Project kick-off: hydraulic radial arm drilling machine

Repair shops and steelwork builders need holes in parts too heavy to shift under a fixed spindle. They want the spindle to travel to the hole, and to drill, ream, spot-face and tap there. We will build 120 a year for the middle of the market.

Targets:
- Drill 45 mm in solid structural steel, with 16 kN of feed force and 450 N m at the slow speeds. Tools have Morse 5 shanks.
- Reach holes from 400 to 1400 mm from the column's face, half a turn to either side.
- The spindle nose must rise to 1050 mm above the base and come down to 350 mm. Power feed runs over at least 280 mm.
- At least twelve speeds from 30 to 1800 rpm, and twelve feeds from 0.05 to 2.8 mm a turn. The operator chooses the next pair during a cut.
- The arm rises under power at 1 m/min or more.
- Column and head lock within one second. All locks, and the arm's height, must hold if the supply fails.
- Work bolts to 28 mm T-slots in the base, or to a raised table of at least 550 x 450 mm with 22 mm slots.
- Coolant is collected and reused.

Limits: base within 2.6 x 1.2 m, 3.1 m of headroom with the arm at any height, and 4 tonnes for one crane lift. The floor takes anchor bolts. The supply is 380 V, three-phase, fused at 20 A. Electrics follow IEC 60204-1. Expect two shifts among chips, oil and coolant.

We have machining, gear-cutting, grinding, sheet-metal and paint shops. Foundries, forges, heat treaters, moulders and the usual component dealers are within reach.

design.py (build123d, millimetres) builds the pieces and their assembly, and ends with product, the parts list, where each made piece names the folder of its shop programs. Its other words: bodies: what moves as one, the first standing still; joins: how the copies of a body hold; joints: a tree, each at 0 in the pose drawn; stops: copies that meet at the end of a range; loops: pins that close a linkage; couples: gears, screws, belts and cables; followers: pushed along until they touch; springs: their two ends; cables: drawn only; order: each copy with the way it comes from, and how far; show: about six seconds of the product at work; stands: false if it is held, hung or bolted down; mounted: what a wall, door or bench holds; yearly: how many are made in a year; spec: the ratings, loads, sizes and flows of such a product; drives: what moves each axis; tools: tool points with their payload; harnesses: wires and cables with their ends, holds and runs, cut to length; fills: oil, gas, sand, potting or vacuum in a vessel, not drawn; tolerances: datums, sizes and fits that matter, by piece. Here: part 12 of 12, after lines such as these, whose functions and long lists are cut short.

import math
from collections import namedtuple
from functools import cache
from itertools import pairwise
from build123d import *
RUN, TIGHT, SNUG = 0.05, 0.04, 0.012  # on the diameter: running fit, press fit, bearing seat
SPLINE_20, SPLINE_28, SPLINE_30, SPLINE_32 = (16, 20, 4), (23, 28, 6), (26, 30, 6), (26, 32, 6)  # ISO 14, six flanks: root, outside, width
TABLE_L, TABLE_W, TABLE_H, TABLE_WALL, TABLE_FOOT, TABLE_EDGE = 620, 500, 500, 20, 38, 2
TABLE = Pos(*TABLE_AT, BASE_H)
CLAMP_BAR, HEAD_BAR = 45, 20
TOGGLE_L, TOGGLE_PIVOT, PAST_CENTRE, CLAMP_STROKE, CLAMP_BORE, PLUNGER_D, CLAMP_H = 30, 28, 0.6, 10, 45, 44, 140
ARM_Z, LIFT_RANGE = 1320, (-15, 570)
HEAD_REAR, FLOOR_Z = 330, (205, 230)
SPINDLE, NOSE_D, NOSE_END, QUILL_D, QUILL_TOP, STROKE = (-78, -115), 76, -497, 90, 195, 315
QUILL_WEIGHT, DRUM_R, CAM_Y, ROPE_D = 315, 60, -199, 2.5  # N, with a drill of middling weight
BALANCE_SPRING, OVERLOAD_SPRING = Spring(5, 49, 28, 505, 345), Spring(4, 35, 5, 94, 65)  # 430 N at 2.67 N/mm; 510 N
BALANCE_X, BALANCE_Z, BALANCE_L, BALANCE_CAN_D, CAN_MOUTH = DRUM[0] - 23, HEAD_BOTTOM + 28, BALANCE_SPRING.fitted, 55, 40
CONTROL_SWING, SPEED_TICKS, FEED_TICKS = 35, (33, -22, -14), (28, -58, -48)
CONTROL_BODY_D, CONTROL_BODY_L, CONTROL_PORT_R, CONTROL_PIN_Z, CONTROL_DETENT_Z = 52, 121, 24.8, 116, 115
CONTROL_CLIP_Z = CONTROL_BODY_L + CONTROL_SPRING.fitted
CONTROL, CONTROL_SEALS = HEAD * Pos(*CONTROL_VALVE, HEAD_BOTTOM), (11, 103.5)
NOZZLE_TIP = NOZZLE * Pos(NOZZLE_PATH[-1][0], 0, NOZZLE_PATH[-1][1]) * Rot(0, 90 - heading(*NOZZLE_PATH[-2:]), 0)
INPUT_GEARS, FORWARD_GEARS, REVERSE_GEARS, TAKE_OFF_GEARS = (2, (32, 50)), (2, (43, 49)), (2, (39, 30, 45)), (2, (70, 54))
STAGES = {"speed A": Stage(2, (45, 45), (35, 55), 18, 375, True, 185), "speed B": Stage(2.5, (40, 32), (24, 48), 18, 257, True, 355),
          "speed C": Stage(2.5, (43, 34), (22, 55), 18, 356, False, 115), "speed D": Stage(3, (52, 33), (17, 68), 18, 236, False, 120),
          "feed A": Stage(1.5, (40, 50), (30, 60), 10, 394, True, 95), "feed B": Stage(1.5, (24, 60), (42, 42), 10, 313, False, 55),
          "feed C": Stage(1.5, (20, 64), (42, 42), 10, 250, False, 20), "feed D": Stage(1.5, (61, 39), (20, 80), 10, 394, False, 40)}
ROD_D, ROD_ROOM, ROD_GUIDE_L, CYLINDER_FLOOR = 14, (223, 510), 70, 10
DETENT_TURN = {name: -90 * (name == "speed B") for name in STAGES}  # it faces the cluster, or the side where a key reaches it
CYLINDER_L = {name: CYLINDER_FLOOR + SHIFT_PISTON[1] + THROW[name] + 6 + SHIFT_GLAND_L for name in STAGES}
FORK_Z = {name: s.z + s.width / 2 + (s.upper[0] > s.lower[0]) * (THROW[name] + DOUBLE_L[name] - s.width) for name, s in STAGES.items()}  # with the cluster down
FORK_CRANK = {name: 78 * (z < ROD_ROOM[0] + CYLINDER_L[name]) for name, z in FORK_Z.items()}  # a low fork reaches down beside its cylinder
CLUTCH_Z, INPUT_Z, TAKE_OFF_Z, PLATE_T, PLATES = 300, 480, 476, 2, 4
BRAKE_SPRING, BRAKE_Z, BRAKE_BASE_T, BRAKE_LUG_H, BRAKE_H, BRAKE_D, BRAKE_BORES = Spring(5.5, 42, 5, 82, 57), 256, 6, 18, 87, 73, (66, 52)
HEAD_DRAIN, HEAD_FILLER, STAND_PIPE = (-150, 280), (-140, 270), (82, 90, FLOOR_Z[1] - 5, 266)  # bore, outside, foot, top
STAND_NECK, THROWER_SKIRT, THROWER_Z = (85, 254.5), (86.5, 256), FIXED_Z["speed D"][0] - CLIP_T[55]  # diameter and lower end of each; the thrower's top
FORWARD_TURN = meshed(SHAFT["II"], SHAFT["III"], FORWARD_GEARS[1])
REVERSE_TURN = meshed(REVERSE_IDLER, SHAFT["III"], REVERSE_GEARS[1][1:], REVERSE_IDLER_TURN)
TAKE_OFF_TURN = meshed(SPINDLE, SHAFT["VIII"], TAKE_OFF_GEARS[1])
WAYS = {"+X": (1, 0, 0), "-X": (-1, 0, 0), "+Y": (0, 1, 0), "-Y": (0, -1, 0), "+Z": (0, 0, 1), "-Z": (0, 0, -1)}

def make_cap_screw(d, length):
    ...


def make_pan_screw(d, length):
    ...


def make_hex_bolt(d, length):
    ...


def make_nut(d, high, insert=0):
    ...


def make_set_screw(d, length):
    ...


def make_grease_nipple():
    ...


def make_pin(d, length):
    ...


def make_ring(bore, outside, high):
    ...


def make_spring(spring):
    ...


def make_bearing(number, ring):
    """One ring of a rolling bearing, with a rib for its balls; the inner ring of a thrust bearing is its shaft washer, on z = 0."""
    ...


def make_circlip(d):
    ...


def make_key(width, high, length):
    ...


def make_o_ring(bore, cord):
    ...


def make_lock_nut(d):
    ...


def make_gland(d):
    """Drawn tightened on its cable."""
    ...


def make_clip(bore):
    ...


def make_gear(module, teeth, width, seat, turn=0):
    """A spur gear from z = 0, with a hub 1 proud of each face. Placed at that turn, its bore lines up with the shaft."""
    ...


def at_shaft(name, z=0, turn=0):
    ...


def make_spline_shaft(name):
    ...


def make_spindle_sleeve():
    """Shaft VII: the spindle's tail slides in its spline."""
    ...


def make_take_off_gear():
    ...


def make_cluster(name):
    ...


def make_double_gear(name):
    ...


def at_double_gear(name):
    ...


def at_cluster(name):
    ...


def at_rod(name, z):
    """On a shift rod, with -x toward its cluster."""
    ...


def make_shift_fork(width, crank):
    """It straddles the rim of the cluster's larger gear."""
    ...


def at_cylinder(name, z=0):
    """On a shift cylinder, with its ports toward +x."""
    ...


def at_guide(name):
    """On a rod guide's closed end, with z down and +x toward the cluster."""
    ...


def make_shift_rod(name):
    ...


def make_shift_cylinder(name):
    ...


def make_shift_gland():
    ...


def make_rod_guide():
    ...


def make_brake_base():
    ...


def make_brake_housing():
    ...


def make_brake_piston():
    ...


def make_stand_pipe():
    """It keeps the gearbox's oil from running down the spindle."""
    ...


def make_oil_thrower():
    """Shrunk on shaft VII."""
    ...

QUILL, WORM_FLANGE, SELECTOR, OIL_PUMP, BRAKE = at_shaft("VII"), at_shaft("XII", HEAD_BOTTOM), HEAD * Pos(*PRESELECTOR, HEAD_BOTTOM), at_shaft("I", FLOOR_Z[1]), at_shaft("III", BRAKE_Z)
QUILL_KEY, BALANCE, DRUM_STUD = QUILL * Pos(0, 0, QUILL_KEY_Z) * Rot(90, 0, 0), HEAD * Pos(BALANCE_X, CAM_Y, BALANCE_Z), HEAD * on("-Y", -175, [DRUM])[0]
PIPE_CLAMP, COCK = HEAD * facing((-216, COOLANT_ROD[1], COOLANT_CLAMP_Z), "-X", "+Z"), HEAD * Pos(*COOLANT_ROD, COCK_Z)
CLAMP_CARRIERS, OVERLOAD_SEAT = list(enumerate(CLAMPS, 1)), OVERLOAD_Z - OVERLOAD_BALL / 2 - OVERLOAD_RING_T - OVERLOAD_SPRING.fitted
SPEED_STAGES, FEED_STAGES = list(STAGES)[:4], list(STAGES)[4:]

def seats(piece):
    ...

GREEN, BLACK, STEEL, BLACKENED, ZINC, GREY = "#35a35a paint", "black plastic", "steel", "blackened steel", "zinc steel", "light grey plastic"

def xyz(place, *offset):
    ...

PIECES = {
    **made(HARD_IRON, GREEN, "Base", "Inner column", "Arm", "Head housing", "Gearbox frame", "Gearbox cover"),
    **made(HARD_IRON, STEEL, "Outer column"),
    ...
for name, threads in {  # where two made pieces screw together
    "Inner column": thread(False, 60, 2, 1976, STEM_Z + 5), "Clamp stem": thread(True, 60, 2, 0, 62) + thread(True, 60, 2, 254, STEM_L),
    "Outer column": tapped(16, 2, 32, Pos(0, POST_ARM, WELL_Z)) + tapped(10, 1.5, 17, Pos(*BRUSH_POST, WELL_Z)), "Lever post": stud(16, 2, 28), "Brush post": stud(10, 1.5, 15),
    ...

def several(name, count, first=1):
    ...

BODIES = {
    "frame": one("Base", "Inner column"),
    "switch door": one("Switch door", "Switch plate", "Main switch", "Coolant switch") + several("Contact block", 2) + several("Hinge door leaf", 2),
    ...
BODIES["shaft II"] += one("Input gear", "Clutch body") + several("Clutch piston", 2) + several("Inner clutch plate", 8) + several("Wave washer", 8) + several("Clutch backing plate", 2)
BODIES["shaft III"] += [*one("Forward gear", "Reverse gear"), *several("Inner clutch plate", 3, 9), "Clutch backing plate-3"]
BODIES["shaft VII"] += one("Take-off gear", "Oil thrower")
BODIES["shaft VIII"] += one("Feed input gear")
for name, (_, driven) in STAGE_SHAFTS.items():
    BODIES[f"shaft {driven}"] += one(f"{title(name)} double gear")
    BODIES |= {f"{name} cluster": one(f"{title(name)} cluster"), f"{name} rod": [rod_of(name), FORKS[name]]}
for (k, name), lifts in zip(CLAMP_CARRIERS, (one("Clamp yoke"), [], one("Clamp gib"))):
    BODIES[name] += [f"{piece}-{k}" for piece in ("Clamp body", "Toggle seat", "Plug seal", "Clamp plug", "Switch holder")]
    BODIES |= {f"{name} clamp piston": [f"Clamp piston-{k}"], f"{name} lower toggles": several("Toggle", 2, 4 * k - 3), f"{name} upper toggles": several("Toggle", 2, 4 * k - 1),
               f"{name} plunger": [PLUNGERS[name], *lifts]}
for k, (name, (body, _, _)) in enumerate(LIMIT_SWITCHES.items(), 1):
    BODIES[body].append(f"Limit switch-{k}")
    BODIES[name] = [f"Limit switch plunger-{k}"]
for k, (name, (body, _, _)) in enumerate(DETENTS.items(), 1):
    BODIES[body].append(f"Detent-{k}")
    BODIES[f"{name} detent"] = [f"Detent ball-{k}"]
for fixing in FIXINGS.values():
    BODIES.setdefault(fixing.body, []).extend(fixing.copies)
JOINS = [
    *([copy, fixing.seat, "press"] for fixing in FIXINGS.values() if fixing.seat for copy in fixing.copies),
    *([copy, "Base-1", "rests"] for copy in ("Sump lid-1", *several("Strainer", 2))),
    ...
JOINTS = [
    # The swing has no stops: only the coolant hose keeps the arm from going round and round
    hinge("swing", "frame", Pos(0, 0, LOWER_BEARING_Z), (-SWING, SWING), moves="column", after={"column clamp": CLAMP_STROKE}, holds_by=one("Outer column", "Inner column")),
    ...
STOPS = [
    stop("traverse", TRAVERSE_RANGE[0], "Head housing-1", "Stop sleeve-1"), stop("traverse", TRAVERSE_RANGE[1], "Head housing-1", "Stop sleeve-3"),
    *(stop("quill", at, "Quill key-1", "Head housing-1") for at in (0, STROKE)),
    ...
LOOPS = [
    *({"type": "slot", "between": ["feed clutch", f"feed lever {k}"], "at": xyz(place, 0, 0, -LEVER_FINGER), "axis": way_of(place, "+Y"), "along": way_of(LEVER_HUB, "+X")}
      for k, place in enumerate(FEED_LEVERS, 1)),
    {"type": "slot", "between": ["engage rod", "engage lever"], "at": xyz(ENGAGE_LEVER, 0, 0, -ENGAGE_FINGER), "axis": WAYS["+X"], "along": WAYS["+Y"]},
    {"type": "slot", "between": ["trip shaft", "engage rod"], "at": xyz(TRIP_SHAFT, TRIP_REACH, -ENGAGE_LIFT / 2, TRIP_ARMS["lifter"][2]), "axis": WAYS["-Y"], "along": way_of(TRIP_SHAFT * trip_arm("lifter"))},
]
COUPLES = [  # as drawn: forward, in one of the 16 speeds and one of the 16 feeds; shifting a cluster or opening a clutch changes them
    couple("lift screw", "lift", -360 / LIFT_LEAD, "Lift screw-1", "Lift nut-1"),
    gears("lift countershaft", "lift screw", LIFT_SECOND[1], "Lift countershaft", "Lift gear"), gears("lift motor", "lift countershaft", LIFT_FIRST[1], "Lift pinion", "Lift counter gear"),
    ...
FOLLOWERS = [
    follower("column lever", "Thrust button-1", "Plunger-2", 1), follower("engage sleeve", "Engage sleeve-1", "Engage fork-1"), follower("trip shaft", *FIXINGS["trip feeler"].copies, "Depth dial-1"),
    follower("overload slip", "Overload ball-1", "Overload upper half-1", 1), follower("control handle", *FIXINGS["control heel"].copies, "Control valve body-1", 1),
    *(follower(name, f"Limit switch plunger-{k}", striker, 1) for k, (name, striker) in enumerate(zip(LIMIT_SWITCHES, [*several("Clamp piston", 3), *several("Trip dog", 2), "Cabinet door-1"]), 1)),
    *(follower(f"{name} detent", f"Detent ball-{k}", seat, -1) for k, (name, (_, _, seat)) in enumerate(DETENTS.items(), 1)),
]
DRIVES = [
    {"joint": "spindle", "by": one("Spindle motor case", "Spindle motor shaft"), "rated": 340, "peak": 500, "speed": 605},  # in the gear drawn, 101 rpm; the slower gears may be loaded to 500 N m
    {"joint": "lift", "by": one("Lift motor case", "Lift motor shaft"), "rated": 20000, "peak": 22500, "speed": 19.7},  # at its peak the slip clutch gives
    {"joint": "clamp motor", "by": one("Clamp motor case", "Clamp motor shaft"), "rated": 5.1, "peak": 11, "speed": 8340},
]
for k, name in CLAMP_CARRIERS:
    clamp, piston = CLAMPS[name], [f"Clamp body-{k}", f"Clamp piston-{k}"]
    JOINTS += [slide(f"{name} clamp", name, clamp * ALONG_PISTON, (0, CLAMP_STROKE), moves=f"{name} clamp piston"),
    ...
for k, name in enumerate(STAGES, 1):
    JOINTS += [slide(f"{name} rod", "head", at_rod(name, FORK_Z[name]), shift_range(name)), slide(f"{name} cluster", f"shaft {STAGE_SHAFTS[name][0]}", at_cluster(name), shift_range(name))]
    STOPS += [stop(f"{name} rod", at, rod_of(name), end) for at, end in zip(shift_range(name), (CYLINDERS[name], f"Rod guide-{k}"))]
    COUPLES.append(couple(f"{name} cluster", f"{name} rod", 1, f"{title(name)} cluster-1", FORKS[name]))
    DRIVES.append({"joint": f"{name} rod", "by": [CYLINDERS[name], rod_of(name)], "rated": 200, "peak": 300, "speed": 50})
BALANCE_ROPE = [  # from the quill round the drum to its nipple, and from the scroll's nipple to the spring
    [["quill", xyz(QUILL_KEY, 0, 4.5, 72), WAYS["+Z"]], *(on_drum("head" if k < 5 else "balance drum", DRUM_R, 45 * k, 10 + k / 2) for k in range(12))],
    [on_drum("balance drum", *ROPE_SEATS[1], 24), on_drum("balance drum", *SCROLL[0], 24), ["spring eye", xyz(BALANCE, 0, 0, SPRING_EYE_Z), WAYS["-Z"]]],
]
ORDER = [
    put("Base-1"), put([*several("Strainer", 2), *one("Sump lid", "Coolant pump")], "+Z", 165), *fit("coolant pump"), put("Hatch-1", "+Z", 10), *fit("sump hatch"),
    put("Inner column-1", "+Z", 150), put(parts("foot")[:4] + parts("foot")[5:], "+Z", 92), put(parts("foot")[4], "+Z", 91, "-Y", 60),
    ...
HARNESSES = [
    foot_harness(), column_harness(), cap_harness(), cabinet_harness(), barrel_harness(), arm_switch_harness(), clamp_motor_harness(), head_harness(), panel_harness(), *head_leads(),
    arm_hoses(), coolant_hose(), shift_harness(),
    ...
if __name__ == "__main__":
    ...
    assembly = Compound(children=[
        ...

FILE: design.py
        at_shaft("III", CLUTCH_Z + 48, FORWARD_TURN) * make_gear(FORWARD_GEARS[0], FORWARD_GEARS[1][1], 18, SPLINE_28, FORWARD_TURN),  # Forward gear-1
        at_shaft("III", CLUTCH_Z - 66, REVERSE_TURN) * make_gear(REVERSE_GEARS[0], REVERSE_GEARS[1][2], 18, SPLINE_28, REVERSE_TURN),  # Reverse gear-1
        BRAKE * make_brake_base(),  # Brake base-1
        BRAKE * make_brake_housing(),  # Brake housing-1
        BRAKE * make_brake_piston(),  # Brake piston-1
        BRAKE * Pos(0, 0, BRAKE_BASE_T) * make_spring(BRAKE_SPRING),  # Brake spring-1
        at_shaft("IV") * make_spline_shaft("IV"),  # Shaft IV-1
        at_shaft("V") * make_spline_shaft("V"),  # Shaft V-1
        at_shaft("VI") * make_spline_shaft("VI"),  # Shaft VI-1
        at_shaft("VII") * make_spindle_sleeve(),  # Spindle sleeve-1
        at_shaft("VII", STAND_PIPE[2]) * make_stand_pipe(),  # Stand pipe-1
        at_shaft("VII", THROWER_Z) * make_oil_thrower(),  # Oil thrower-1
        at_shaft("VII", TAKE_OFF_Z) * make_take_off_gear(),  # Take-off gear-1
        at_shaft("VIII", TAKE_OFF_Z, TAKE_OFF_TURN) * make_gear(TAKE_OFF_GEARS[0], TAKE_OFF_GEARS[1][1], 12, SPLINE_20, TAKE_OFF_TURN),  # Feed input gear-1
        at_shaft("VIII") * make_spline_shaft("VIII"),  # Shaft VIII-1
        at_shaft("IX") * make_spline_shaft("IX"),  # Shaft IX-1
        at_shaft("X") * make_spline_shaft("X"),  # Shaft X-1
        at_shaft("XI") * make_spline_shaft("XI"),  # Shaft XI-1
        at_shaft("XII") * make_spline_shaft("XII"),  # Shaft XII-1
        at_shaft("XII", FLOOR_Z[0] + 4) * make_ring(15 - RUN, 26, 7),  # Floor seal-1
        at_cluster("speed A") * make_cluster("speed A"),  # Speed A cluster-1
        at_double_gear("speed A") * make_double_gear("speed A"),  # Speed A double gear-1
        at_rod("speed A", ROD_ROOM[0]) * make_shift_rod("speed A"),  # Speed A rod-1
        at_cluster("speed B") * make_cluster("speed B"),  # Speed B cluster-1
        at_double_gear("speed B") * make_double_gear("speed B"),  # Speed B double gear-1
        at_rod("speed B", ROD_ROOM[0]) * Rot(0, 0, DETENT_TURN["speed B"]) * make_shift_rod("speed B"),  # Speed B rod-1
        at_cluster("speed C") * make_cluster("speed C"),  # Speed C cluster-1
        at_double_gear("speed C") * make_double_gear("speed C"),  # Speed C double gear-1
        at_rod("speed C", ROD_ROOM[0]) * make_shift_rod("speed C"),  # Speed C rod-1
        at_cluster("speed D") * make_cluster("speed D"),  # Speed D cluster-1
        at_double_gear("speed D") * make_double_gear("speed D"),  # Speed D double gear-1
        at_rod("speed D", ROD_ROOM[0]) * make_shift_rod("speed D"),  # Speed D rod-1
        at_cluster("feed A") * make_cluster("feed A"),  # Feed A cluster-1
        at_double_gear("feed A") * make_double_gear("feed A"),  # Feed A double gear-1
        at_rod("feed A", ROD_ROOM[0]) * make_shift_rod("feed A"),  # Feed A rod-1
        at_cluster("feed B") * make_cluster("feed B"),  # Feed B cluster-1
        at_double_gear("feed B") * make_double_gear("feed B"),  # Feed B double gear-1
        at_rod("feed B", ROD_ROOM[0]) * make_shift_rod("feed B"),  # Feed B rod-1
        at_cluster("feed C") * make_cluster("feed C"),  # Feed C cluster-1
        at_double_gear("feed C") * make_double_gear("feed C"),  # Feed C double gear-1
        at_rod("feed C", ROD_ROOM[0]) * make_shift_rod("feed C"),  # Feed C rod-1
        at_cluster("feed D") * make_cluster("feed D"),  # Feed D cluster-1
        at_double_gear("feed D") * make_double_gear("feed D"),  # Feed D double gear-1
        at_rod("feed D", ROD_ROOM[0]) * make_shift_rod("feed A"),  # Feed A rod-2
        *[at_rod(name, FORK_Z[name]) * make_shift_fork(STAGES[name].width, 0) for name in SPEED_STAGES[::2]],  # Speed fork
        *[at_rod(name, FORK_Z[name]) * make_shift_fork(STAGES[name].width, FORK_CRANK[name]) for name in SPEED_STAGES[1::2]],  # Cranked fork
        *[at_rod(name, FORK_Z[name]) * make_shift_fork(STAGES[name].width, 0) for name in FEED_STAGES],  # Feed fork
        *[at_cylinder(name) * make_shift_cylinder("speed A") for name in SPEED_STAGES],  # Speed cylinder
        *[at_cylinder(name) * make_shift_cylinder("feed A") for name in FEED_STAGES],  # Feed cylinder
        *[at_cylinder(name, CYLINDER_L[name]) * make_shift_gland() for name in STAGES],  # Shift gland
        *[at_guide(name) * make_rod_guide() for name in STAGES],  # Rod guide

        *[place * make_bearing("6002", "inner") for place in seats("Bearing 6002 inner")],  # Bearing 6002 inner
        *[place * make_bearing("6002", "outer") for place in seats("Bearing 6002 outer")],  # Bearing 6002 outer
        *[place * make_bearing("6004", "inner") for place in seats("Bearing 6004 inner")],  # Bearing 6004 inner
        *[place * make_bearing("6004", "outer") for place in seats("Bearing 6004 outer")],  # Bearing 6004 outer
        *[place * make_bearing("6006", "inner") for place in seats("Bearing 6006 inner")],  # Bearing 6006 inner
        *[place * make_bearing("6006", "outer") for place in seats("Bearing 6006 outer")],  # Bearing 6006 outer
        *[place * make_bearing("6007", "inner") for place in seats("Bearing 6007 inner")],  # Bearing 6007 inner
        *[place * make_bearing("6007", "outer") for place in seats("Bearing 6007 outer")],  # Bearing 6007 outer
        *[place * make_bearing("6008", "inner") for place in seats("Bearing 6008 inner")],  # Bearing 6008 inner
        *[place * make_bearing("6008", "outer") for place in seats("Bearing 6008 outer")],  # Bearing 6008 outer
        *[place * make_bearing("6010", "inner") for place in seats("Bearing 6010 inner")],  # Bearing 6010 inner
        *[place * make_bearing("6010", "outer") for place in seats("Bearing 6010 outer")],  # Bearing 6010 outer
        *[place * make_bearing("6020", "inner") for place in seats("Bearing 6020 inner")],  # Bearing 6020 inner
        *[place * make_bearing("6020", "outer") for place in seats("Bearing 6020 outer")],  # Bearing 6020 outer
        *[place * make_bearing("6204", "inner") for place in seats("Bearing 6204 inner")],  # Bearing 6204 inner
        *[place * make_bearing("6204", "outer") for place in seats("Bearing 6204 outer")],  # Bearing 6204 outer
        *[place * make_bearing("7204", "inner") for place in seats("Bearing 7204 inner")],  # Bearing 7204 inner
        *[place * make_bearing("7204", "outer") for place in seats("Bearing 7204 outer")],  # Bearing 7204 outer
        *[place * make_bearing("NUTR25", "inner") for place in seats("Bearing NUTR25 inner")],  # Bearing NUTR25 inner
        *[place * make_bearing("NUTR25", "outer") for place in seats("Bearing NUTR25 outer")],  # Bearing NUTR25 outer
        *[place * make_bearing("6205", "inner") for place in seats("Bearing 6205 inner")],  # Bearing 6205 inner
        *[place * make_bearing("6205", "outer") for place in seats("Bearing 6205 outer")],  # Bearing 6205 outer
        *[place * make_bearing("51108", "inner") for place in seats("Bearing 51108 inner")],  # Bearing 51108 inner
        *[place * make_bearing("51108", "outer") for place in seats("Bearing 51108 outer")],  # Bearing 51108 outer
        *[place * make_bearing("51120", "inner") for place in seats("Bearing 51120 inner")],  # Bearing 51120 inner
        *[place * make_bearing("51120", "outer") for place in seats("Bearing 51120 outer")],  # Bearing 51120 outer
        *[place * make_bearing("51206", "inner") for place in seats("Bearing 51206 inner")],  # Bearing 51206 inner
        *[place * make_bearing("51206", "outer") for place in seats("Bearing 51206 outer")],  # Bearing 51206 outer
        *[place * make_bearing("61852", "inner") for place in seats("Bearing 61852 inner")],  # Bearing 61852 inner
        *[place * make_bearing("61852", "outer") for place in seats("Bearing 61852 outer")],  # Bearing 61852 outer
        *[place * make_gland(16) for place in seats("Cable gland M16")],  # Cable gland M16
        *[place * make_gland(25) for place in seats("Cable gland M25")],  # Cable gland M25
        *[place * make_gland(32) for place in seats("Cable gland M32")],  # Cable gland M32
        *[place * make_cap_screw(4, 12) for place in seats("Cap screw M4x12")],  # Cap screw M4x12
        *[place * make_cap_screw(5, 16) for place in seats("Cap screw M5x16")],  # Cap screw M5x16
        *[place * make_cap_screw(5, 50) for place in seats("Cap screw M5x50")],  # Cap screw M5x50
        *[place * make_cap_screw(6, 16) for place in seats("Cap screw M6x16")],  # Cap screw M6x16
        *[place * make_cap_screw(6, 20) for place in seats("Cap screw M6x20")],  # Cap screw M6x20
        *[place * make_cap_screw(8, 20) for place in seats("Cap screw M8x20")],  # Cap screw M8x20
        *[place * make_cap_screw(8, 30) for place in seats("Cap screw M8x30")],  # Cap screw M8x30
        *[place * make_cap_screw(8, 50) for place in seats("Cap screw M8x50")],  # Cap screw M8x50
        *[place * make_cap_screw(10, 30) for place in seats("Cap screw M10x30")],  # Cap screw M10x30
        *[place * make_cap_screw(10, 55) for place in seats("Cap screw M10x55")],  # Cap screw M10x55
        *[place * make_cap_screw(12, 220) for place in seats("Cap screw M12x220")],  # Cap screw M12x220
        *[place * make_circlip(16) for place in seats("Circlip 16")],  # Circlip 16
        *[place * make_circlip(20) for place in seats("Circlip 20")],  # Circlip 20
        *[place * make_circlip(22) for place in seats("Circlip 22")],  # Circlip 22
        *[place * make_circlip(28) for place in seats("Circlip 28")],  # Circlip 28
        *[place * make_circlip(30) for place in seats("Circlip 30")],  # Circlip 30
        *[place * make_circlip(32) for place in seats("Circlip 32")],  # Circlip 32
        *[place * make_circlip(50) for place in seats("Circlip 50")],  # Circlip 50
        *[place * make_circlip(55) for place in seats("Circlip 55")],  # Circlip 55
        *[place * make_clip(8) for place in seats("Clip 8")],  # Clip 8
        *[place * make_clip(14) for place in seats("Clip 14")],  # Clip 14
        *[place * make_clip(16) for place in seats("Clip 16")],  # Clip 16
        *[place * make_nut(16, 7) for place in seats("Gland nut M16")],  # Gland nut M16
        *[place * make_nut(25, 7) for place in seats("Gland nut M25")],  # Gland nut M25
        *[place * make_nut(32, 7) for place in seats("Gland nut M32")],  # Gland nut M32
        *[place * make_hex_bolt(10, 25) for place in seats("Hex bolt M10x25")],  # Hex bolt M10x25
        *[place * make_hex_bolt(12, 35) for place in seats("Hex bolt M12x35")],  # Hex bolt M12x35
        *[place * make_grease_nipple() for place in seats("Grease nipple M6")],  # Grease nipple M6
        *[place * make_hex_bolt(16, 190) for place in seats("Hex bolt M16x190")],  # Hex bolt M16x190
        *[place * make_hex_bolt(24, 90) for place in seats("Hex bolt M24x90")],  # Hex bolt M24x90
        *[place * make_key(5, 5, 20) for place in seats("Key 5x5x20")],  # Key 5x5x20
        *[place * make_key(6, 6, 18) for place in seats("Key 6x6x18")],  # Key 6x6x18
        *[place * make_key(8, 7, 32) for place in seats("Key 8x7x32")],  # Key 8x7x32
        *[place * make_key(14, 9, 36) for place in seats("Key 14x9x36")],  # Key 14x9x36
        *[place * make_key(16, 10, 50) for place in seats("Key 16x10x50")],  # Key 16x10x50
        *[place * make_nut(16, 14.8, 4.8) for place in seats("Lock nut M16")],  # Lock nut M16
        *[place * make_nut(6, 5.2) for place in seats("Nut M6")],  # Nut M6
        *[place * make_o_ring(12.5, 2) for place in seats("O-ring 12.5x2")],  # O-ring 12.5x2
        *[place * make_o_ring(14, 2) for place in seats("O-ring 14x2")],  # O-ring 14x2
        *[place * make_o_ring(25, 2.5) for place in seats("O-ring 25x2.5")],  # O-ring 25x2.5
        *[place * make_o_ring(26.5, 2) for place in seats("O-ring 26.5x2")],  # O-ring 26.5x2
        *[place * make_o_ring(40, 3) for place in seats("O-ring 40x3")],  # O-ring 40x3
        *[place * make_o_ring(38, 2) for place in seats("O-ring 38x2")],  # O-ring 38x2
        *[place * make_o_ring(48.5, 2) for place in seats("O-ring 48.5x2")],  # O-ring 48.5x2
        *[place * make_o_ring(62.5, 2) for place in seats("O-ring 62.5x2")],  # O-ring 62.5x2
        *[place * make_pan_screw(3, 8) for place in seats("Pan screw M3x8")],  # Pan screw M3x8
        *[place * make_pan_screw(4, 10) for place in seats("Pan screw M4x10")],  # Pan screw M4x10
        *[place * make_pan_screw(5, 10) for place in seats("Pan screw M5x10")],  # Pan screw M5x10
        *[place * make_pan_screw(5, 20) for place in seats("Pan screw M5x20")],  # Pan screw M5x20
        *[place * make_pin(4, 10) for place in seats("Pin 4x10")],  # Pin 4x10
        *[place * make_pin(4, 22) for place in seats("Pin 4x22")],  # Pin 4x22
        *[place * make_pin(5, 26) for place in seats("Pin 5x26")],  # Pin 5x26
        *[place * make_pin(6, 12) for place in seats("Pin 6x12")],  # Pin 6x12
        *[place * make_pin(6, 40) for place in seats("Pin 6x40")],  # Pin 6x40
        *[place * make_pin(8, 24) for place in seats("Pin 8x24")],  # Pin 8x24
        *[place * make_pin(12, 40) for place in seats("Hardened pin 12x40")],  # Hardened pin 12x40
        *[place * make_pin(12, 55) for place in seats("Hardened pin 12x55")],  # Hardened pin 12x55
        *[place * make_ring(8, 12, 4) for place in seats("Ring nut M8")],  # Ring nut M8
        *[place * make_ring(22, 28, 4) for place in seats("Ring nut M22")],  # Ring nut M22
        *[place * make_set_screw(5, 8) for place in seats("Set screw M5x8")],  # Set screw M5x8
        *[place * make_set_screw(6, 10) for place in seats("Set screw M6x10")],  # Set screw M6x10
        *[place * make_set_screw(10, 45) for place in seats("Set screw M10x45")],  # Set screw M10x45
        *[place * make_lock_nut(20) for place in seats("Slotted nut KM4")],  # Slotted nut KM4
        *[place * make_lock_nut(30) for place in seats("Slotted nut KM6")],  # Slotted nut KM6
        *[place * make_lock_nut(35) for place in seats("Slotted nut KM7")],  # Slotted nut KM7
        *[place * make_lock_nut(60) for place in seats("Slotted nut KM12")],  # Slotted nut KM12
        *[place * make_nut(10, 5) for place in seats("Thin nut M10")],  # Thin nut M10
        *[place * make_nut(12, 6) for place in seats("Thin nut M12x1")],  # Thin nut M12x1
        *[place * make_nut(24, 12) for place in seats("Thin nut M24x1.5")],  # Thin nut M24x1.5
        *[place * make_ring(17, 30, 3) for place in seats("Washer M16")],  # Washer M16
        *[place * make_ring(25, 44, 4) for place in seats("Washer M24")],  # Washer M24
    ])

product = {
    "name": "hydraulic radial arm drilling machine",
    "yearly": 120,
    "pieces": PIECES,
    "bodies": BODIES,
    "joins": JOINS,
    "joints": JOINTS,
    "stops": STOPS,
    "loops": LOOPS,
    "couples": COUPLES,
    "followers": FOLLOWERS,
    "drives": DRIVES,
    "springs": [{"copy": "Balance spring-1", "from": ["spring eye", xyz(BALANCE)], "to": ["head", xyz(BALANCE, 0, 0, BALANCE_L)]},
                {"copy": "Control spring-1", "from": ["head", xyz(CONTROL, 0, 0, CONTROL_BODY_L)], "to": ["control lever", xyz(CONTROL, 0, 0, CONTROL_CLIP_Z)]},
                {"copy": "Overload spring-1", "from": ["worm", xyz(at_shaft("XII", OVERLOAD_SEAT))], "to": ["overload slip", xyz(at_shaft("XII", OVERLOAD_SEAT + OVERLOAD_SPRING.fitted))]}],
    "cables": [{"d": ROPE_D, "finish": STEEL, "through": way} for way in BALANCE_ROPE],
    "harnesses": HARNESSES,
    "order": ORDER,
    "tolerances": {"together": [["Head housing", "Gearbox frame"], ["Gearbox frame", "Gearbox cover"], ["Cap", "Cap lid"]]},
    "stands": False,
    "mounted": ["Base-1"],
    "tools": [{"on": "Spindle-1", "at": xyz(QUILL, 0, 0, NOSE_END), "payload_kg": 5}, {"on": "Table-1", "at": xyz(TABLE, 0, 0, TABLE_H), "payload_kg": 500}],
    "fills": [{"in": "Head housing-1", "of": "mineral oil", "litres": 5}, {"in": "Oil tank-1", "of": "mineral oil", "litres": 4}, {"in": "Cap-1", "of": "mineral oil", "litres": 1}],
    "show": [{"move": {"arm clamp": CLAMP_STROKE, "column clamp": CLAMP_STROKE, "head clamp": CLAMP_STROKE}, "seconds": 0.3},
             {"move": {"lift": 320, "swing": -25}, "seconds": 1.4},
             {"move": {"swing": 14, "traverse": 600}, "seconds": 1.4},
             {"move": {"arm clamp": 0, "column clamp": 0, "head clamp": 0, "control lever.turn": CONTROL_SWING}, "seconds": 0.4},
             {"move": {"spindle": 1080, "quill": 260}, "seconds": 1.8, "steady": True},
             {"move": {"spindle": 1620, "quill": 0}, "seconds": 0.9, "steady": True}],
    "spec": {
        "size": [2560, 1060, 2690],
        "grams": 3500000,  # without oil and coolant
        "volts": 380,
        "watts": 6400,
        "mates": [["Spindle-1", "MT5 socket"], ["Base-1", "T-slot 28"], ["Table-1", "T-slot 22"]],
        "work": [{"drive": "lift", "by": "motor", "out": "lift", "travel": LIFT_RANGE[1] - LIFT_RANGE[0], "rated": 20000},
                 {"drive": "traverse", "by": "hand", "out": "traverse", "travel": 1250}, {"drive": "quill", "by": "hand", "out": "quill", "travel": STROKE}],
        "loads": [{"on": "Spindle-1", "newtons": 18000, "way": WAYS["+Z"], "at": xyz(QUILL, 0, 0, NOSE_END)}, {"on": "Table-1", "newtons": 18000, "way": WAYS["-Z"], "at": xyz(TABLE, 0, 80, TABLE_H)},
                  {"joint": "spindle", "newton_metres": 500}, *({"in": copy, "bar": CLAMP_BAR} for copy in [*several("Clamp body", 3), "Manifold-1"]), {"in": "Speed cylinder-1", "bar": HEAD_BAR}],
        "flows": [{"of": "coolant", "bar": 0.3, "in": xyz(COCK, -46, 0, -27), "out": xyz(NOZZLE_TIP, 0, 0, 92), "open": {"coolant cock": 0}, "shut": {"coolant cock": 90}, "bore": 3.5}],
    },
}
